**Subject: Water flow sensor for two-inch lines**

Hello,

We build manifolds for irrigation, water treatment and water heating. Our controllers need flow rate and total volume, so we want an inline water flow sensor with a pulse output. We expect to take 5,000 a year.

It goes between two G2 union nuts with flat gaskets (male threads to ISO 228-1). The gap between the gaskets is 75 mm, give or take 1. Lines run side by side, so apart from its lead it must stay within 45 mm of the pipe's axis. Plastic pipe carries it: 0.9 kg at most. The fitter holds it with a spanner while tightening the unions, and must see which way the water should go.

The controller counts 12 pulses a litre. We need that within 5% from 10 to 200 L/min, in level or rising pipe, often just after an elbow. Short back flow must do no harm. The pumps can reach 17.5 bar against a closed valve, and the water 70 °C. There is a strainer upstream, but fine dirt gets through, so our workshop must be able to open the sensor, clean it and put it back. It runs 2,000 hours a year and should last five years. Cold pipes drip with condensation.

The controller supplies 5 to 24 V DC through a three-way SM-type socket, 2.5 mm pitch: red supply, black ground, yellow pulse. The lead must be at least 0.4 m long and survive a 50 N tug.

You would build it in your own works. We understand you have the usual range for a valve and meter maker: foundry and forge suppliers, machining, sheet and wire work, plastics and rubber moulding, welding, surface treatment, electronics assembly and a flow rig.

Regards,
Purchasing, manifold systems

---

## What the line asks of the sensor

- **Pressure:** 17.5 bar is 1.75 MPa on every wetted wall.
- **Low flow:** 10 L/min in a 44 mm bore is only 0.11 m/s. Friction decides the accuracy there.
- **High flow:** 200 L/min sets speed and thrust.
- **Condensation:** no live part may have an opening toward the cold metal.
- **Cleaning:** whatever moves must come out and go back.

## Choosing how to count litres

| Choice | Option | Verdict |
|---|---|---|
| Metering | Axial turbine | Chosen: fits inside the bore and turns once per lead of water |
| | Paddle wheel in a side pocket | A 30 mm wheel centred on the bore wall reaches 22 + 15 = 37 mm. A 3 mm cover and 5 mm pickup use up all 45 mm. The cover of a 32 mm opening carries 1.4 kN and needs a seal |
| | Electromagnetic | At 10 L/min, 5 mT × 44 mm × 0.11 m/s gives 24 µV, and electrodes must pierce the wall |
| Signal source | Magnetised blades | Chosen: the poles are at the tips, 5.2 mm from the switch's face |
| | Magnets in the hub | About 21 mm away; a small magnet's field falls with the cube of distance, some 65 times |
| Switch position | Blind well in the wall | Chosen |
| | Flat on the wall | 3.4 mm further out; see below |
| Internals | Plastic cartridge, wire ring | Chosen: comes out for cleaning |
| | Throat and vanes cast in the body | Steel instead of acetal down to a 42 mm throat adds 276 mm² × 57.5 mm × 6.5 g/cm³ = 103 g, most of the mass margin |

## Twelve pulses a litre

Six blades, north and south in turn, give three pulses a turn. The free area at the rotor is 1,406 mm² of bore less 58 of hub and 126 of blades, about 1,222 mm². With a 200 mm lead, a turn passes 0.2444 L: 12.28 pulses a litre, or +2.3%. At 200 L/min the rotor makes 820 rpm.

At 10 L/min it makes 41 rpm. The water can give 0.167 kg/s × 218 mm² (mean radius squared) × 4.3 rad/s = 156 µN·m. Bearing drag is 0.075 N wet weight × 0.2 friction × 0.5 mm = 7.5 µN·m, so the rotor lags by 4.8% and reads about -2.6%. A 205 mm lead would be exact at full flow but about 5% low here, so 200 mm splits the error. Journals of 2 mm would double the lag; they are 1 mm.

The rotor is 40.8 mm across in a bore of 42.1 to 42.5 mm, a tip gap of 0.65 to 0.86 mm. Three vanes ahead of it reduce the elbow's swirl.

## Bearings that live in water

The steel shaft runs in blind acetal cups, lubricated by the water. Bearing pressure is about 0.01 MPa. Thrust stays under 1 N: even the full dynamic pressure at 2.7 m/s on 184 mm² of hub and blades gives 0.7 N. The shaft's flat ends meet 1.2 mm ceramic balls, the rear one in normal flow, the front one in back flow and, at low flow in a rising pipe, under the rotor's weight. End play is 0.4 mm.

## A cartridge that comes out

Two supports enclose the rotor. They enter a 46 mm seat from the rear and stop at a shoulder behind the 44 mm mouth. Three ribs on each are 0.3 mm oversize on diameter. Tapered lugs keep the rear spokes in line with the vanes.

A 1.5 mm wire ring closes the rear. It leaves 0.5 mm of axial play, because the 57.5 mm of acetal outgrows the steel by about 0.3 mm at 70 °C. With the ring out, the cartridge is pushed out by a 0.5 mm ledge that shows in the mouth.

## Reading through an unbroken wall

The well leaves 1.6 mm of steel and the blind screw holes 1.7 mm. As a clamped disc, the well's floor sees 0.75 × 1.75 × (5/1.6)² = 13 MPa. Hoop stress for a wall that thin all round is 25 MPa. The sum, 38 MPa, is far below 304's yield of about 200 MPa.

I estimate 5.6 mT at the switch, and 4 mT when hot and at the far end of tolerance. The switch needs 2.25 mT at most. Without the well, a six-pole field falls to at most (26/29.4)⁴ = 0.61 of that, which leaves 2.4 mT in the worst case, hardly more than the switch needs.

The pickup housing is closed toward the body and potted from outside, so condensation on the steel reaches nothing live. The jacket ends 7.8 mm deep in the resin.

## Pieces and how they are made

| Piece | Material | Process, and what it asks of the shape |
|---|---|---|
| Body | Stainless 304, hardly magnetic | Investment cast hollow, turned, milled, passivated. Hexagon bar would lose over 60% as chips. Needs thread reliefs, and seat, shoulder and groove bored in one chucking |
| Front and rear supports | Acetal | Injection moulded along the axis; 0.75° draft, no undercuts |
| Rotor | PPS of the PPS-GF40 class, with strontium ferrite as filler instead of glass | Moulded over the shaft, then magnetised; blades must not overlap along the axis |
| Shaft | Stainless 304 | Turned from bar, knurled to key the hub (the knurl is not drawn) |
| Retaining ring | Spring stainless 301 | Coiled wire |
| Pickup housing | PBT-GF30 | Injection moulded, with a side pin for the cable hole |
| Board | FR4 | Etched, assembled and soldered |
| Label | PET | Die cut |

**Bought:** ceramic balls, a bipolar Hall switch (3 to 32 V), a pull-up resistor and a decoupling capacitor for the board, potting resin, two M2.5 × 4 screws, three-core PVC cable, SM plug and a rubber band for packing.

## From rotor to packed sensor

1. Mould the rotor over the shaft and magnetise it. Press a ball into each cup.
2. Stack rear support, rotor and front support with the keys in sight. Spin the rotor.
3. Press the cartridge into the body from the rear and snap in the ring.
4. Push the cable through the housing and solder its cores to the board. Lay in the switch, fit the board, solder and pot.
5. Screw the housing into its bed with thread locker, and stick on the label.
6. Crimp the contacts, fit the plug and band the cable. Test pressure and pulse count.

## Check against the request

| Target | Verdict |
|---|---|
| G2 male threads, 75 ± 1 mm | Met: major diameter 59.5 mm, length 75 mm |
| Within 45 mm of the axis | Met: about 37 mm, at the pickup's corners |
| 0.9 kg | Met: about 90 cm³ of steel is 0.7 kg; under 0.8 kg complete |
| Spanner hold, flow direction | Met: 60 mm hexagon, milled arrow |
| 12 pulses a litre within 5% | Not shown: +2.3 to -2.6% without the water's drag on the blades, which can slow the rotor by some 4% more at 10 L/min. To be tested; a shorter lead if it reads low there |
| Swirl after an elbow | Not shown: 1° left behind the vanes shifts the count by tan 1° × 200 / (2π × 14.8) = 3.8%, more than is to spare. To be tested; longer or more vanes if it fails |
| Back flow | Front ball takes the thrust; to be tested |
| 17.5 bar | Met by calculation, 38 MPa of about 200; each body is pressure tested |
| 70 °C | Room for growth provided; field when hot to be tested |
| Opened for cleaning | Comes apart by layout; ring removal and push-out force to be tested |
| Five years of 2,000 hours | Up to 490 million turns; wear of journals, cups and shaft ends to be tested |
| Condensation | Pickup closed and potted, to be tested; the plug isn't sealed, so ask if the socket stays dry |
| 5 to 24 V, socket and colours | Met: switch takes 3 to 32 V |
| Lead of 0.4 m | Met: about 490 mm |
| 50 N tug | 50 N over π × 4 × 7.8 mm² is 0.5 MPa on the jacket's bond; bond and plug crimps to be tested |
| 5,000 a year | Processes suit it; not costed |

Weak spots still open:

- With 1.4 times the assumed friction, 10 L/min in level pipe reads -4.6%, nearly the whole allowance, before the water's drag on the blades. If the count there is measured too low, the rotor must get lighter or its lead shorter.
- A pressed rib pushes the sleeve in by up to 0.15 mm, so the tip gap there is about 0.5 mm, or 0.4 mm with the journals' play taken up. If the strainer's mesh, still to be asked, passes grains of 0.4 mm, the front support's ribs must move 2 mm forward, clear of the blades.
- Only rib friction keeps the cartridge from turning. Acetal creeps at 70 °C; if too little grip is left, the seat needs a key.
- The magnetic rotor collects rust particles, so it depends on the strainer and on cleaning. A run in dirty water must show how often, for the blind cups too.
- The ring has no tangs and must be picked out by its end, which should be bent inward. The cable has no bend sleeve, and needs one if a sideways tug harms it.

design.py (build123d, millimetres) builds the pieces and their assembly, and ends with product, the parts list, where each made piece names the folder of its shop programs. Its other words: bodies: what moves as one, the first standing still; joins: how the copies of a body hold; joints: a tree, each at 0 in the pose drawn; holds_by: the pair that keeps a setting, or hand, or load; flexible: thin and springy; cables: drawn only; order: each copy with the way it comes from, and how far; show: about six seconds of the product at work; stands: false if it is held, hung or bolted down; mounted: what a wall, door or bench holds; part_of: the larger machine; in_place: wound, tied or threaded where it sits; yearly: how many are made in a year; spec: the ratings, loads, sizes and flows of such a product.

FILE: design.py
"""Turbine water flow sensor, G2, 10 to 200 L/min, 12 pulses a litre."""
import math

from build123d import *


# Body: z is the pipe's axis, 0 at mid length; water enters at +z, the front
LENGTH = 75
HEX_AF, HEX_L = 60, 32
G2_MAJOR, G2_MINOR, G2_PITCH = 59.5, 56.55, 2.309  # male G2, ISO 228-1 class A, within its tolerance under 59.614 and 56.656
FACE_D = 56.5  # flat end face for the union's gasket
RELIEF_D, RELIEF_L, RELIEF_R = 56, 4.6, 0.8  # thread relief at the hexagon
MOUTH_D, MOUTH_CHAMFER = 44, 0.3
SEAT_D, SEAT_LEAD, LEAD_ANGLE = 46, 1.5, 20  # takes the two supports from the rear
SHOULDER_Z, JOINT_Z, BACK_Z = 27.5, -13, -30  # front end, joint and rear end of the supports
WIRE_D, RING_GAP, RING_ANGLE = 1.5, 30, 45  # retaining ring; its gap and turn in degrees
GROOVE_D, GROOVE_W, GROOVE_LEAD = SEAT_D + WIRE_D, 1.6, 0.8  # a lead-in at its far edge spares the supports' ribs
RING_Z = BACK_Z - WIRE_D / 2
GROOVE_Z = BACK_Z - WIRE_D  # the groove's rear wall
BED_END, BED_W, BED_DEPTH, BED_R = -14, 17, 2, 3.5  # takes the pickup, and is open toward the cable
WELL_D, WELL_DEPTH = 10, 3.4  # blind, in the bed, for the Hall switch; 1.6 of steel stay under it
SCREW_D, SCREW_PITCH, SCREW_L = 2.5, 0.45, 4
HEAD_D, HEAD_H, CROSS_L, CROSS_W = 5, 2.1, 2.6, 0.6  # pan head, ISO 7045
TAP_DRILL, TAP_DEPTH, DRILL_DEPTH, DRILL_POINT = 2.05, 4.2, 5, 140
ARROW_Y, ARROW_W, ARROW_DEPTH = 10.5, 1, 0.3  # flow arrow beside the pickup
ARROW_STROKES = [(6, 90), (3, 55), (3, 125)]  # length and angle, from its point

# Rotor: it is its own magnet, with blade tips north and south in turn: three square pulses a turn, from 5.6 mT at the Hall switch (4 when hot and far)
# A turn passes one lead of water through 1,220 mm2: 12.3 pulses a litre at full flow, 11.7 against the bearings' drag at 10 L/min
ROTOR_Z, ROTOR_D, ROTOR_ANGLE = -2, 40.8, 30
BLADES, BLADE_L, BLADE_T, LEAD = 6, 16, 1.3, 200  # left-hand helix
TWIST = 360 * BLADE_L / LEAD
HUB_D, HUB_NOSE_L, HUB_END_D = 9, 1.5, 7.6
HUB_DRAFT, HUB_STEP, SHUT_OFF = 0.5, 0.1, 6  # behind each blade the hub is drafted the other way, up to a step of this twist
HOLLOW_D, HOLLOW_L = 6, 10  # cored from the rear
SHAFT_D, SHAFT_L, SHAFT_CHAMFER = 2, 32, 0.15
JOURNAL_D, JOURNAL_L = 1, 4  # thin journals keep the rotor true to the flow at 10 L/min

# Supports: each has z = 0 at its parting plane
FRONT_Z, REAR_Z = 10, -19.5
THROAT_D, FLARE_D, FLARE_L, SEAM = 42, 43, 7.5, 0.4  # the flare leaves a ledge in the mouth, to push the supports out by
SLEEVE_D, SLEEVE_CHAMFER, DRAFT, GATE_FLAT = 45.8, 0.2, 0.75, 0.3  # clear of the seat, with a flat for the gate's stub
PRESS, RIB_R, RIB_L, RIB_LEAD = 0.3, 0.8, 8, 2  # ribs between the vanes, where the sleeve gives, are a light press in the seat
VANES, VANE_ANGLE, VANE_L, SPOKE_L = 3, -2, 16.5, 6
VANE_T, VANE_EDGE = 2, 1.2
BOSS_D, BOSS_GAP, NOSE_L, TAIL_L = 6.5, 21, 8, 3  # BOSS_GAP: between the two bosses
CUP_D, CUP_LEAD, END_PLAY = 1.2, 0.3, 0.4
CUP_MOUTH_D, CUP_MOUTH_L = 3, 2.4  # clears the shaft behind its journal
CUP_DEPTH = (SHAFT_L + END_PLAY - BOSS_GAP) / 2
BALL_D, BALL_SEAT_D = 1.2, 1.1  # pressed into each cup's floor, it takes the thrust of the shaft's flat end
BALL_Z = -CUP_DEPTH - BALL_D / 2
KEY_W, KEY_TIP, KEY_L, KEY_PLAY = 5, 3, 2, 0.3  # tapered lugs that keep the spokes in line with the vanes
HOOP = 0.6  # a chamfer that wedges the retaining ring into its groove, after 0.5 of play for tolerance and heat

# Pickup: a cup that is potted from outside; z = 0 on its bed, x along it toward the cable, y toward the front
BOX_L, BOX_W, BOX_H = 26, 16, 6.5  # its foot, in the bed
BOX_WALL, BOX_FLOOR, BOX_R, BOX_EDGE, BOX_DRAFT = 1.2, 1, 1.5, 0.3, 1
BAY_L, BAY_W, LUG_T, LUG_HOLE = 6.5, 6, 1.5, 2.9  # bays for the screw heads at two corners
SCREWS = [(-10, 5), (10, -5)]
SPIGOT_D, SPIGOT_L, SPIGOT_FLOOR = 9.6, 3.2, 0.8  # a closed pocket that reaches into the well
HALL_Z = SPIGOT_FLOOR - SPIGOT_L
LEDGE_W, LEDGE_H = 1, 0.8  # carry the board
BOARD_X, BOARD_L, BOARD_W, BOARD_T, BOARD_R = -1, 8, 13, 0.8, 1
BOARD_Z = BOX_FLOOR + LEDGE_H
BOARD_TOP = BOARD_Z + BOARD_T
PULL_UP, DECOUPLER, CHIP = (0, -0.6, 180), (0.6, -5, 180), (1.7, 0.9, 0.85)  # x, y and turn of the 0603 parts, and their room
HALL_L, HALL_W, HALL_T = 3.3, 4.1, 1.5  # flat TO-92 package
LEG_Y, LEG_PITCH, LEG_T, LEG_HOLE, LEG_TAIL = -2.8, 1.27, 0.4, 0.75, 0.8
PAD_X, PAD_PITCH, PAD_HOLE = -3.2, 2, 0.8  # where the cores are soldered
LABEL_T, LABEL_INSET, LABEL_R = 0.2, 0.5, 1  # plain film over resin and rim
CABLE_D, CORE_D = 4, 1.4
CABLE_Y, CABLE_Z, JACKET_X = 3, 3.5, 4  # the jacket ends deep in the resin, which closes all round it
GRIP_D, GRIP_CHAMFER = 3.8, 0.4  # a hole that squeezes the jacket and keeps the wet resin in

# Plug: three-way SM type; x runs from the cores to its mouth
PLUG_L, PLUG_W, PLUG_T, PLUG_PITCH = 12.5, 8.2, 4.2, 2.5
EAR_SPAN, EAR_T, EAR_H, EAR_ROOT, EAR_KNEE, EAR_END = 13.5, 1, 3.4, 7.5, 4.5, 1.5
FLANGE_W, FLANGE_T = 11, 1
CATCH_L, CATCH_W, CATCH_H, WAY_D, WAY_DEPTH = 2, 2.4, 1.2, 1.8, 4
FLUTE_L, FLUTE_W = 6, 0.6
BAND_T = 1.3

TILT, ROLL, AXIS_H = 12, 6, 37.05
POSE = Pos(0, 0, AXIS_H) * Rot(90 - TILT, 0, 0) * Rot(0, 0, -ROLL)
FLAT = Plane((-HEX_AF / 2, 0, ROTOR_Z), x_dir=(0, -1, 0), z_dir=(-1, 0, 0))
BED = FLAT.offset(-BED_DEPTH)
PICKUP = POSE * BED.location
FRONT_SUPPORT, REAR_SUPPORT = [POSE * Pos(0, 0, z) * Rot(0, 0, VANE_ANGLE) for z in (FRONT_Z, REAR_Z)]
ROTOR = POSE * Pos(0, 0, ROTOR_Z) * Rot(0, 0, ROTOR_ANGLE)
HANK = Pos(-18, -29, 7.8) * Rot(-14, 10, 0)
PLUG = Pos(-62.5, -4, 12) * Rot(0, 0, 142) * Rot(0, -26, 0) * Rot(-11, 0, 0)

UP = (Align.CENTER, Align.CENTER, Align.MIN)
DOWN = (Align.CENTER, Align.CENTER, Align.MAX)


def tan(degrees):
    return math.tan(math.radians(degrees))


def make_body():
    end, neck, major, relief = LENGTH / 2, HEX_L / 2, G2_MAJOR / 2, RELIEF_D / 2
    with BuildPart() as body:
        with BuildSketch(Plane.XZ) as spigot:
            Polygon((0, 0), (major, 0), (major, neck), (relief, neck), (relief, neck + RELIEF_L - (major - relief)),
                    (major, neck + RELIEF_L), (major, end - (major - FACE_D / 2)), (FACE_D / 2, end), (0, end), align=None)
            fillet(spigot.vertices().sort_by_distance((relief, neck))[0], RELIEF_R)
        revolve(axis=Axis.Z)
        mirror(about=Plane.XY)
        with BuildSketch():
            RegularPolygon(HEX_AF / 2, 6, major_radius=False, rotation=30)
        extrude(amount=neck, both=True)
        mouth, seat = MOUTH_D / 2, SEAT_D / 2
        with BuildSketch(Plane.XZ):
            Polygon((0, -end), (seat + SEAT_LEAD * tan(LEAD_ANGLE), -end), (seat, SEAT_LEAD - end), (seat, SHOULDER_Z),
                    (mouth, SHOULDER_Z), (mouth, end - MOUTH_CHAMFER), (mouth + MOUTH_CHAMFER, end), (0, end), align=None)
            with Locations((0, GROOVE_Z)):
                Polygon((0, 0), (GROOVE_D / 2, 0), (GROOVE_D / 2, GROOVE_W), (seat + GROOVE_LEAD * tan(LEAD_ANGLE), GROOVE_W),
                        (seat, GROOVE_W + GROOVE_LEAD), (0, GROOVE_W + GROOVE_LEAD), align=None)
        revolve(axis=Axis.Z, mode=Mode.SUBTRACT)
        with BuildSketch(FLAT):
            with Locations((BED_END, 0)):
                RectangleRounded(HEX_AF, BED_W, BED_R, align=(Align.MIN, Align.CENTER))
        extrude(amount=-BED_DEPTH, mode=Mode.SUBTRACT)
        with BuildSketch(FLAT):
            for length, angle in ARROW_STROKES:
                with Locations(Pos(0, ARROW_Y) * Rot(0, 0, angle)):
                    SlotCenterPoint((length / 2, 0), (0, 0), ARROW_W)
        extrude(amount=-ARROW_DEPTH, mode=Mode.SUBTRACT)
        with Locations(BED):
            Hole(WELL_D / 2, WELL_DEPTH)
            with Locations(*SCREWS):
                Hole(SCREW_D / 2, TAP_DEPTH)
                Hole(TAP_DRILL / 2, DRILL_DEPTH)
                with Locations((0, 0, -DRILL_DEPTH)):
                    Cone(0, TAP_DRILL / 2, TAP_DRILL / 2 / tan(DRILL_POINT / 2), align=DOWN, mode=Mode.SUBTRACT)
    return body.part


def bore(z):
    """A support's inner radius, drafted from its parting plane."""
    return THROAT_D / 2 + abs(z) * tan(DRAFT), z


def skin(z, under=0):
    """A support's outer radius, drafted from its parting plane."""
    return SLEEVE_D / 2 - under - abs(z) * tan(DRAFT), z


def star(root, tip, height, reach):
    """Tapered arms from the axis, thin edge upstream: the vanes, or the keys in line with them."""
    with BuildPart() as arms:
        with BuildSketch(Plane.YZ):
            Polygon((-root / 2, 0), (root / 2, 0), (tip / 2, height), (-tip / 2, height), align=None)
        arm = extrude(amount=reach, mode=Mode.PRIVATE)
        with PolarLocations(0, VANES):
            add(arm)
    return arms.part


def sleeve(wall):
    """A support's wall, turned from its section, with the ribs that hold it and the flat for its gate."""
    with BuildPart() as rib:
        with BuildSketch(Plane.XZ):
            Polygon((0, 0), (RIB_R, 0), (RIB_R, RIB_L / 2), (RIB_R / 2, RIB_L / 2 + RIB_LEAD), (0, RIB_L / 2 + RIB_LEAD), align=None)
            mirror(about=Plane.XZ)
        revolve(axis=Axis.Z)
    with BuildPart() as tube:
        revolve(wall, Axis.Z)
        with PolarLocations((SEAT_D + PRESS) / 2 - RIB_R, VANES, 180 / VANES):
            add(rib.part)
        with BuildSketch(Plane.XZ):
            Polygon(*[skin(z, GATE_FLAT) for z in (LENGTH / 2, 0, -LENGTH / 2)], (SEAT_D, 0), align=None)
        extrude(amount=SEAT_D / 2, both=True, mode=Mode.SUBTRACT)
    return tube.part


def boss(face, tip):
    """A streamlined bearing boss from its flat face to its round tip."""
    with BuildPart() as bullet:
        with BuildSketch(Plane.XZ):
            with BuildLine():
                Polyline((0, tip), (0, face), (BOSS_D / 2 - abs(face) * tan(2 * DRAFT), face), (BOSS_D / 2, 0))
                Bezier((BOSS_D / 2, 0), (0.45 * BOSS_D, tip), (0, tip))
            make_face()
        revolve(axis=Axis.Z)
    return bullet.part


def cup():
    """The hollow of a bearing, from the boss's face at z = 0 downward; its ball lies in a cone of 90 degrees."""
    apex = BALL_Z - BALL_D / math.sqrt(2)
    with BuildPart() as hollow:
        with BuildSketch(Plane.XZ):
            Polygon((0, 0), (0, apex), (BALL_SEAT_D / 2, apex + BALL_SEAT_D / 2), (BALL_SEAT_D / 2, -CUP_DEPTH - CUP_LEAD), (CUP_D / 2, -CUP_DEPTH),
                    (CUP_D / 2, -CUP_MOUTH_L - CUP_LEAD), (CUP_MOUTH_D / 2 - CUP_LEAD, CUP_LEAD - CUP_MOUTH_L), (CUP_MOUTH_D / 2, 0), align=None)
        revolve(axis=Axis.Z)
    return hollow.part


FRONT_CUP = Plane((0, 0, ROTOR_Z + BOSS_GAP / 2 - FRONT_Z), z_dir=(0, 0, -1))
REAR_CUP = Plane((0, 0, ROTOR_Z - BOSS_GAP / 2 - REAR_Z))


def make_front_support():
    front, back = SHOULDER_Z - FRONT_Z, JOINT_Z - FRONT_Z
    with BuildSketch(Plane.XZ) as wall:
        Polygon(bore(back), skin(back), skin(0), skin(front), (FLARE_D / 2, front), bore(front - FLARE_L), bore(0), align=None)
        chamfer(wall.vertices().sort_by_distance(skin(front))[0], SLEEVE_CHAMFER)
        chamfer(wall.vertices().sort_by_distance(bore(back))[0], SEAM)
    with BuildPart() as support:
        add(sleeve(wall.sketch))
        with Locations((0, 0, back)):
            add(star(KEY_W + KEY_PLAY, KEY_TIP, KEY_L + KEY_PLAY, SEAT_D / 2), mode=Mode.SUBTRACT)
        add(star(VANE_T, VANE_EDGE, VANE_L, MOUTH_D / 2))
        add(boss(FRONT_CUP.origin.Z, NOSE_L))
        add(FRONT_CUP * cup(), mode=Mode.SUBTRACT)
    return support.part


def make_rear_support():
    front, back = JOINT_Z - REAR_Z, BACK_Z - REAR_Z
    with BuildSketch(Plane.XZ) as wall:
        Polygon(bore(back), skin(back), skin(0), skin(front + KEY_L), bore(front + KEY_L), bore(0), align=None)
        chamfer(wall.vertices().sort_by_distance(skin(back))[0], HOOP)
    with BuildPart() as between_keys:
        Cylinder(SEAT_D / 2, KEY_L, align=UP)
        add(star(KEY_W, KEY_TIP, KEY_L, SEAT_D / 2), mode=Mode.SUBTRACT)
    with BuildPart() as support:
        add(sleeve(wall.sketch))
        with Locations((0, 0, front)):
            add(between_keys.part, mode=Mode.SUBTRACT)
        add(star(VANE_T, VANE_EDGE, SPOKE_L, MOUTH_D / 2))
        add(boss(REAR_CUP.origin.Z, -TAIL_L))
        add(REAR_CUP * cup(), mode=Mode.SUBTRACT)
    return support.part


def helical(section, twist):
    """A section that lies at the blades' rear edge, swept to their front edge while it turns clockwise."""
    start = Pos(0, 0, -BLADE_L / 2) * Rot(0, 0, twist / 2)
    return Solid.extrude_linear_with_rotation(start * section.face(), start.position, (0, 0, BLADE_L), -twist)


HUB_TAPER = BLADE_L * tan(HUB_DRAFT)


def behind_blade():
    """The wedge between a blade and the middle of the gap beside it, which lies open to the rear."""
    pitch = 360 / BLADES
    with BuildSketch() as sector:
        Polygon((0, 0), *[Vector(ROTOR_D, 0).rotate(Axis.Z, a) for a in (-pitch, 0)], align=None)
        Circle((HUB_D + HOLLOW_D) / 4, mode=Mode.SUBTRACT)
    return helical(sector.sketch, TWIST) & helical(Rot(0, 0, pitch / 2) * sector.sketch, -SHUT_OFF)


def blade():
    with BuildSketch() as section:
        with Locations((HOLLOW_D / 2 + BLADE_T / 4, 0)):
            Rectangle(ROTOR_D / 2, BLADE_T, align=(Align.MIN, Align.CENTER))
    with BuildPart() as helix:
        add(helical(section.sketch, TWIST))
        Cylinder(ROTOR_D / 2, 2 * BLADE_L, mode=Mode.INTERSECT)
    return helix.part


def hub():
    """Drafted toward the front, as it is before each blade."""
    end = BLADE_L / 2
    with BuildPart() as cone:
        with BuildSketch(Plane.XZ):
            Polygon((0, -end), (HUB_D / 2, -end), (HUB_D / 2 - HUB_TAPER, end), (HUB_END_D / 2, end + HUB_NOSE_L), (0, end + HUB_NOSE_L), align=None)
        revolve(axis=Axis.Z)
    return cone.part


def hub_behind():
    """Drafted toward the rear, as it is behind each blade."""
    front = HUB_D / 2 - HUB_TAPER - HUB_STEP
    with BuildPart() as cone:
        Cone(front - HUB_TAPER, front, BLADE_L)
    return cone.part


def hub_hollow():
    with BuildPart() as hollow:
        with BuildSketch(Plane.XY.offset(-BLADE_L / 2)):
            Circle(HOLLOW_D / 2)
        extrude(amount=HOLLOW_L, taper=2 * HUB_DRAFT)
        fillet(hollow.edges().sort_by(Axis.Z)[-1], BLADE_T / 2)
    return hollow.part


def make_rotor():
    relief, one_blade = behind_blade() - hub_behind(), blade()
    with BuildPart() as rotor:
        add(hub())
        with PolarLocations(0, BLADES):
            add(relief, mode=Mode.SUBTRACT)
            add(one_blade)
        add(hub_hollow(), mode=Mode.SUBTRACT)
        Hole(SHAFT_D / 2)
    return rotor.part


def make_shaft():
    with BuildPart() as shaft:
        Cylinder(JOURNAL_D / 2, SHAFT_L)
        chamfer(shaft.edges().filter_by(GeomType.CIRCLE), SHAFT_CHAMFER)
        Cylinder(SHAFT_D / 2, SHAFT_L - 2 * JOURNAL_L)
    return shaft.part


def make_thrust_ball():
    with BuildPart() as ball:
        Sphere(BALL_D / 2)
    return ball.part


def make_retaining_ring():
    with BuildPart() as ring:
        with BuildSketch(Plane.XZ):
            with Locations((SEAT_D / 2, 0)):
                Circle(WIRE_D / 2)
        revolve(axis=Axis.Z, revolution_arc=360 - RING_GAP)
    return ring.part


def box_corners(inset):
    """The housing's outline round its two screw bays."""
    x, y, bay_x, bay_y = BOX_L / 2 - inset, BOX_W / 2 - inset, BOX_L / 2 - BAY_L - inset, BOX_W / 2 - BAY_W - inset
    half = [(bay_x, -y), (bay_x, -bay_y), (x, -bay_y), (x, y)]
    return half + [(-u, -v) for u, v in half]


def box_outline(inset, radius):
    with BuildSketch() as outline:
        Polygon(*box_corners(inset), align=None)
        fillet(outline.vertices(), radius)
    return outline.sketch


def box_room():
    """The housing's hollow, with a ledge for the board along each side and the pocket for the Hall switch."""
    with BuildPart() as room:
        extrude(Pos(0, 0, BOX_H) * box_outline(BOX_WALL, BOX_R / 2), BOX_FLOOR - BOX_H, taper=BOX_DRAFT)
        fillet(room.faces().sort_by(Axis.Z)[0].edges(), BOX_EDGE)
        with Locations((0, 0, BOX_FLOOR)):
            with GridLocations(0, BOX_W - 2 * BOX_WALL, 1, 2):
                Box(BOX_L, 2 * LEDGE_W, LEDGE_H, align=UP, mode=Mode.SUBTRACT)
        with BuildSketch(Plane.XY.offset(BOX_FLOOR)):
            Circle(SPIGOT_D / 2 - BOX_WALL)
        extrude(amount=HALL_Z - BOX_FLOOR, taper=BOX_DRAFT)
    return room.part


CABLE_EXIT = Plane((BOX_L / 2, CABLE_Y, CABLE_Z), z_dir=(1, 0, 0))


def make_pickup_housing():
    with BuildPart() as housing:
        extrude(box_outline(0, BOX_R), BOX_H, taper=BOX_DRAFT)
        fillet(housing.faces().sort_by(Axis.Z)[-1].edges(), BOX_EDGE)
        with BuildSketch():
            RectangleRounded(BOX_L, BOX_W, BOX_R)
        extrude(amount=LUG_T, taper=BOX_DRAFT)
        with BuildSketch():
            Circle(SPIGOT_D / 2)
        extrude(amount=-SPIGOT_L, taper=BOX_DRAFT)
        fillet(housing.faces().sort_by(Axis.Z)[0].edges(), BOX_EDGE)
        add(box_room(), mode=Mode.SUBTRACT)
        with Locations(*SCREWS):
            Hole(LUG_HOLE / 2)
        with Locations(CABLE_EXIT):
            CounterSinkHole(GRIP_D / 2, GRIP_D / 2 + GRIP_CHAMFER, 2 * BOX_WALL, 90)
    return housing.part


def make_label():
    with BuildPart() as label:
        extrude(box_outline(LABEL_INSET, LABEL_R), LABEL_T)
    return label.part


def make_board():
    with BuildPart() as board:
        with BuildSketch():
            with Locations((BOARD_X, 0)):
                RectangleRounded(BOARD_L, BOARD_W, BOARD_R)
            with Locations((0, LEG_Y)), GridLocations(LEG_PITCH, 0, 3, 1):
                Circle(LEG_HOLE / 2, mode=Mode.SUBTRACT)
            with Locations((PAD_X, CABLE_Y)), GridLocations(0, PAD_PITCH, 1, 3):
                Circle(PAD_HOLE / 2, mode=Mode.SUBTRACT)
        extrude(amount=BOARD_T)
    return board.part


def make_hall_switch():
    """Its face lies on the pocket's floor, which sets its distance from the blades; its legs are bent up into the board."""
    with BuildPart() as switch:
        with Locations((0, 0, HALL_Z)):
            Box(HALL_W, HALL_L, HALL_T, align=UP)
        chamfer(switch.edges().group_by(Axis.Z)[0].filter_by(Axis.Y), HALL_T / 2)
        with Locations((0, LEG_Y, HALL_Z + HALL_T / 2)), GridLocations(LEG_PITCH, 0, 3, 1):
            Box(LEG_T, -LEG_Y, LEG_T, align=(Align.CENTER, Align.MIN, Align.MIN))
            Box(LEG_T, LEG_T, BOARD_TOP + LEG_TAIL - HALL_Z - HALL_T / 2, align=UP)
    return switch.part


def make_potting():
    with BuildPart() as resin:
        add(box_room())
        with BuildSketch(Plane.XY.offset(BOARD_Z)):
            with Locations((BOARD_X, 0)):
                RectangleRounded(BOARD_L, BOARD_W, BOARD_R)
        extrude(amount=BOARD_T, mode=Mode.SUBTRACT)
        with Locations(*[Pos(x, y, BOARD_TOP) * Rot(0, 0, turn) for x, y, turn in (PULL_UP, DECOUPLER)]):
            Box(*CHIP, align=UP, mode=Mode.SUBTRACT)
        add(make_hall_switch(), mode=Mode.SUBTRACT)
        with Locations(CABLE_EXIT):
            Hole(CABLE_D / 2, BOX_L / 2 - JACKET_X)
    return resin.part


def make_screw():
    with BuildPart() as screw:
        Cylinder(HEAD_D / 2, HEAD_H, align=UP)
        fillet(screw.edges().sort_by(Axis.Z)[-1], HEAD_H / 2)
        with BuildSketch(Plane.XY.offset(HEAD_H)):
            Rectangle(CROSS_L, CROSS_W)
            Rectangle(CROSS_W, CROSS_L)
        extrude(amount=-0.6 * HEAD_H, mode=Mode.SUBTRACT)
        Cylinder(SCREW_D / 2, SCREW_L, align=DOWN)
    return screw.part

def make_plug():
    side, tip = PLUG_W / 2, EAR_SPAN / 2
    with BuildPart() as plug:
        Box(PLUG_L, PLUG_W, PLUG_T, align=(Align.MIN, Align.CENTER, Align.CENTER))
        with BuildSketch():  # sprung ears and the flange behind them
            Polygon((EAR_ROOT, side), (EAR_KNEE, tip), (EAR_END, tip - EAR_T / 2), (EAR_END, tip - 1.5 * EAR_T),
                    (EAR_KNEE - EAR_T / 2, tip - EAR_T), (EAR_ROOT - 1.5 * EAR_T, side), align=None)
            mirror(about=Plane.XZ)
            Rectangle(FLANGE_T, FLANGE_W, align=(Align.MIN, Align.CENTER))
        extrude(amount=EAR_H / 2, both=True)
        with BuildSketch(Plane.XZ):  # catch for the socket's latch
            with Locations((PLUG_L - 1.5 * CATCH_L, PLUG_T / 2)):
                Polygon((0, 0), (CATCH_L, 0), (CATCH_L / 3, CATCH_H), (0, CATCH_H), align=None)
        extrude(amount=CATCH_W / 2, both=True)
        with Locations(Plane.YZ, Plane.YZ.offset(PLUG_L)), GridLocations(PLUG_PITCH, 0, 3, 1):
            Box(WAY_D, WAY_D, 2 * WAY_DEPTH, mode=Mode.SUBTRACT)
        with Locations((0, 0, PLUG_T / 2)), GridLocations(0, PLUG_PITCH, 1, 3):  # a flute over each way
            Box(2 * FLUTE_L, FLUTE_W, FLUTE_W, mode=Mode.SUBTRACT)
    return plug.part


def make_band():
    """Wound twice round six strands of cable."""
    with BuildPart() as band:
        with BuildSketch(Plane.YZ):
            RectangleRounded(2 * (CABLE_D + BAND_T), 3 * CABLE_D + 2 * BAND_T, CABLE_D / 2 + BAND_T)
            RectangleRounded(2 * CABLE_D, 3 * CABLE_D, CABLE_D / 2, mode=Mode.SUBTRACT)
        extrude(amount=BAND_T)
        fillet(band.edges().filter_by(Plane.YZ), BAND_T / 3)
        mirror(about=Plane.YZ)
    return band.part


def at(frame, x, y, z):
    return [round(v, 3) for v in (frame * Pos(x, y, z)).position]


def way(frame, x, y, z):
    return at(Rot(*frame.orientation), x, y, z)


def lead(d, finish, start, points, end):
    """A cable that runs smoothly through points, leaving along start and arriving along end."""
    ways = [start, *[[round(v, 3) for v in (Vector(b) - Vector(a)).normalized()] for a, b in zip(points, points[2:])], end]
    return {"d": d, "finish": finish, "through": [["frame", list(p), list(w)] for p, w in zip(points, ways)]}


def strand(column, row):
    """Where a strand of the hank passes through the band."""
    return at(HANK, 0, column * CABLE_D / 2, row * CABLE_D)


JACKET_END, JACKET_WAY = (-51, -5, 8.5), (-1, 0, 0.3)
JACKET = [*[at(PICKUP, x, CABLE_Y, CABLE_Z) for x in (JACKET_X, BOX_L / 2, BOX_L / 2 + 5)],
          (-31, -10, 16), (-24, -20, 14), strand(1, 1), (-3, -27, 9.5), (18, -25.5, 9), (24.5, -31, 10.5), (19, -36.5, 12), (3, -35, 11.5),
          strand(-1, 1), (-27, -26.5, 15.5), (-36, -24, 18), (-43, -26.5, 15.5), (-44.5, -32, 10), (-39.5, -34.5, 4.5), (-31, -33.5, 3),
          strand(-1, -1), (1, -35.5, 2), (12, -38.5, 2), (18, -43.5, 5), (13, -47, 8.5), (1, -39.5, 7.5),
          strand(-1, 0), (-36, -25.5, 6.5), (-45, -21.5, 8), (-47, -18, 13), (-43, -15, 17.5), (-36, -16, 17), (-28, -21, 11.5),
          strand(1, 0), (-3, -30.5, 6), (14, -34, 6.5), (20.5, -29.5, 4), (14, -24, 2), (-3, -27, 2),
          strand(1, -1), (-34, -27.5, 2), (-44, -20, 2), (-45, -10, 4.5), JACKET_END]
CORES = {"red plastic": (1, 1), "black plastic": (0, -1), "yellow plastic": (-1, 0)}  # supply, ground, pulse: their pad and their way in the plug
cables = [lead(CABLE_D, "black rubber", way(PICKUP, 1, 0, 0), JACKET, JACKET_WAY)]
for colour, (pad, k) in CORES.items():
    inner = [at(PICKUP, JACKET_X, CABLE_Y + pad * CORE_D, CABLE_Z),
             at(PICKUP, PAD_X + CORE_D, CABLE_Y + pad * PAD_PITCH, BOARD_TOP + CORE_D),
             at(PICKUP, PAD_X, CABLE_Y + pad * PAD_PITCH, BOARD_TOP)]
    outer = [Vector(JACKET_END) - Vector(0, k, k) * CORE_D * 0.6, at(PLUG, 0, k * PLUG_PITCH, 0), at(PLUG, WAY_DEPTH, k * PLUG_PITCH, 0)]
    cables.append(lead(CORE_D, colour, way(PICKUP, -1, 0, 0), inner, way(PICKUP, 0, 0, -1)))
    cables.append(lead(CORE_D, colour, JACKET_WAY, outer, way(PLUG, 1, 0, 0)))

if __name__ == "__main__":
    screw, ball = make_screw(), make_thrust_ball()
    assembly = Compound(children=[
        POSE * make_body(),  # Body-1
        FRONT_SUPPORT * make_front_support(),  # Front support-1
        REAR_SUPPORT * make_rear_support(),  # Rear support-1
        FRONT_SUPPORT * FRONT_CUP.location * Pos(0, 0, BALL_Z) * ball,  # Thrust ball-1
        REAR_SUPPORT * REAR_CUP.location * Pos(0, 0, BALL_Z) * ball,  # Thrust ball-2
        POSE * Pos(0, 0, RING_Z) * Rot(0, 0, RING_ANGLE) * make_retaining_ring(),  # Retaining ring-1
        ROTOR * make_rotor(),  # Rotor-1
        ROTOR * make_shaft(),  # Shaft-1
        PICKUP * make_pickup_housing(),  # Pickup housing-1
        PICKUP * Pos(0, 0, BOARD_Z) * make_board(),  # Board-1
        PICKUP * make_hall_switch(),  # Hall switch-1
        PICKUP * make_potting(),  # Potting-1
        PICKUP * Pos(0, 0, BOX_H) * make_label(),  # Label-1
        *[PICKUP * Pos(x, y, LUG_T) * screw for x, y in SCREWS],  # Screw
        PLUG * make_plug(),  # Plug-1
        HANK * make_band(),  # Band-1
    ])

FRONT, REAR, OUT = way(POSE, 0, 0, 1), way(POSE, 0, 0, -1), way(PICKUP, 0, 0, 1)
product = {
    "name": "Turbine water flow sensor G2",
    "yearly": 5000,
    "pieces": {
        "Body": {"folder": "body", "material": "stainless steel 304", "finish": "stainless steel",  # its casting grade, solution annealed before turning
                 "threads": [{"male": True, "d": G2_MAJOR, "pitch": G2_PITCH, "from": [0, 0, s * LENGTH / 2], "to": [0, 0, s * (HEX_L / 2 + RELIEF_L)]} for s in (1, -1)]},
        "Front support": {"folder": "front_support", "material": "acetal (POM)", "finish": "black plastic"},  # a bearing grade with 5% PTFE
        "Rear support": {"folder": "rear_support", "material": "acetal (POM)", "finish": "black plastic"},  # a bearing grade with 5% PTFE
        "Retaining ring": {"folder": "retaining_ring", "material": "stainless spring steel 301", "finish": "stainless steel", "flexible": True},
        # The rotor's PPS is filled with strontium ferrite, not glass (0.24 T, 3.6 g/cm3), and each blade is magnetised from root to tip
        "Rotor": {"folder": "rotor", "material": "PPS-GF40", "finish": "black plastic"},
        "Shaft": {"folder": "shaft", "material": "stainless steel 304", "finish": "stainless steel"},
        "Thrust ball": {"bought": f"ceramic bearing ball {BALL_D}, zirconia", "material": "ceramic", "finish": "white plastic", "grams": 0.01},
        "Pickup housing": {"folder": "pickup_housing", "material": "PBT-GF30", "finish": "black plastic"},
        "Board": {"folder": "board", "material": "FR4", "finish": "green plastic"},
        "Hall switch": {"bought": "bipolar Hall switch TLE4968-1L, flat TO-92, 3 to 32 V, on at +1 mT and off at -1 mT (2.25 at most), open drain",
                        "material": "epoxy", "finish": "black plastic", "grams": 0.1},
        "Potting": {"bought": "epoxy potting resin", "material": "epoxy", "finish": "black plastic", "grams": 1.4},
        "Label": {"folder": "label", "material": "PET", "finish": "red plastic"},
        "Screw": {"bought": f"ISO7045 M{SCREW_D}x{SCREW_L}", "material": "stainless steel 304", "finish": "stainless steel"},
        "Plug": {"bought": "SM connector plug, 3 ways, 2.5 mm pitch, with crimp contacts, 3 A", "material": "PA6", "finish": "#3c3c3e plastic", "grams": 0.7},
        "Band": {"bought": "rubber band 25 x 1.3", "material": "rubber", "finish": "#d2aa32 rubber", "grams": 0.2},
    },
    "bodies": {"frame": ["Body-1"], "rotor": ["Rotor-1", "Shaft-1"]},
    "joins": [
        ["Front support-1", "Body-1", "press"], ["Rear support-1", "Body-1", "press"], ["Retaining ring-1", "Body-1", "snap"],
        ["Thrust ball-1", "Front support-1", "press"], ["Thrust ball-2", "Rear support-1", "press"], ["Rotor-1", "Shaft-1", "overmould"],
        ["Hall switch-1", "Board-1", "solder"], ["Potting-1", "Board-1", "glue"], ["Potting-1", "Pickup housing-1", "glue"],
        ["Label-1", "Pickup housing-1", "glue"], ["Label-1", "Potting-1", "glue"],
        ["Screw-1", "Body-1", "glue"], ["Screw-2", "Body-1", "glue"],  # thread locker
    ],
    "joints": [{"name": "spin", "type": "hinge", "on": "frame", "moves": "rotor", "at": at(ROTOR, 0, 0, 0), "axis": REAR, "holds_by": "load"}],
    "cables": cables,  # one PVC cable, its three cores drawn only where they leave the jacket
    "order": [
        {"group": "front", "steps": [{"put": ["Front support-1"]}, {"put": ["Thrust ball-1"], "from": REAR, "travel": 35}]},
        {"group": "rear", "steps": [{"put": ["Rear support-1"]}, {"put": ["Thrust ball-2"], "from": FRONT, "travel": 15}]},
        # The rotor isn't slid on, but moulded round the shaft
        {"group": "turbine", "steps": [{"put": ["Shaft-1"]}, {"put": ["Rotor-1"], "from": REAR, "travel": SHAFT_L}]},
        # The cartridge is stacked on a mandrel with its keys in sight, spun, and then pressed into the body as one
        {"group": "cartridge", "steps": [{"put": ["@rear"]}, {"put": ["@turbine"], "from": FRONT, "travel": 15}, {"put": ["@front"], "from": FRONT, "travel": 35}]},
        {"put": ["Body-1"]},
        {"put": ["@cartridge"], "from": REAR, "travel": LENGTH},
        {"put": ["Retaining ring-1"], "from": REAR, "travel": 20},  # squeezed through the seat, it springs open in its groove
        # The cable is pushed through its hole and soldered to the board first, and is potted with it
        {"group": "pickup", "steps": [{"put": ["Pickup housing-1"]}, {"put": ["Hall switch-1"], "from": OUT, "travel": 10},
                                      {"put": ["Board-1"], "from": OUT, "travel": 10}, {"put": ["Potting-1"], "in_place": "poured"}]},
        {"put": ["@pickup"], "from": OUT, "travel": 15},
        {"put": ["Screw-1", "Screw-2"], "from": OUT, "travel": 15},
        {"put": ["Label-1"], "from": OUT, "travel": 10},
        {"put": ["Plug-1"], "from": way(PLUG, 1, 0, 0), "travel": 10},  # its contacts are crimped on the cores first
        {"put": ["Band-1"], "in_place": "wound"},
    ],
    "show": [{"move": {"spin": 180}, "seconds": 1.5}, {"move": {"spin": 1440}, "seconds": 4.5, "steady": True}],
    "stands": False, "mounted": ["Body-1"], "part_of": "water pipe",
    "spec": {
        "grams": 705, "volts": 24, "mates": [["Body-1", "G2"]],  # it runs on 5 to 24 V
        "loads": [{"in": "Body-1", "bar": 17.5}],
        "flows": [{"of": "water", "bar": 17.5, "in": at(POSE, 5, 9, SHOULDER_Z - 5), "out": at(POSE, 5, 9, BACK_Z + 5), "bore": 38}],
    },
}
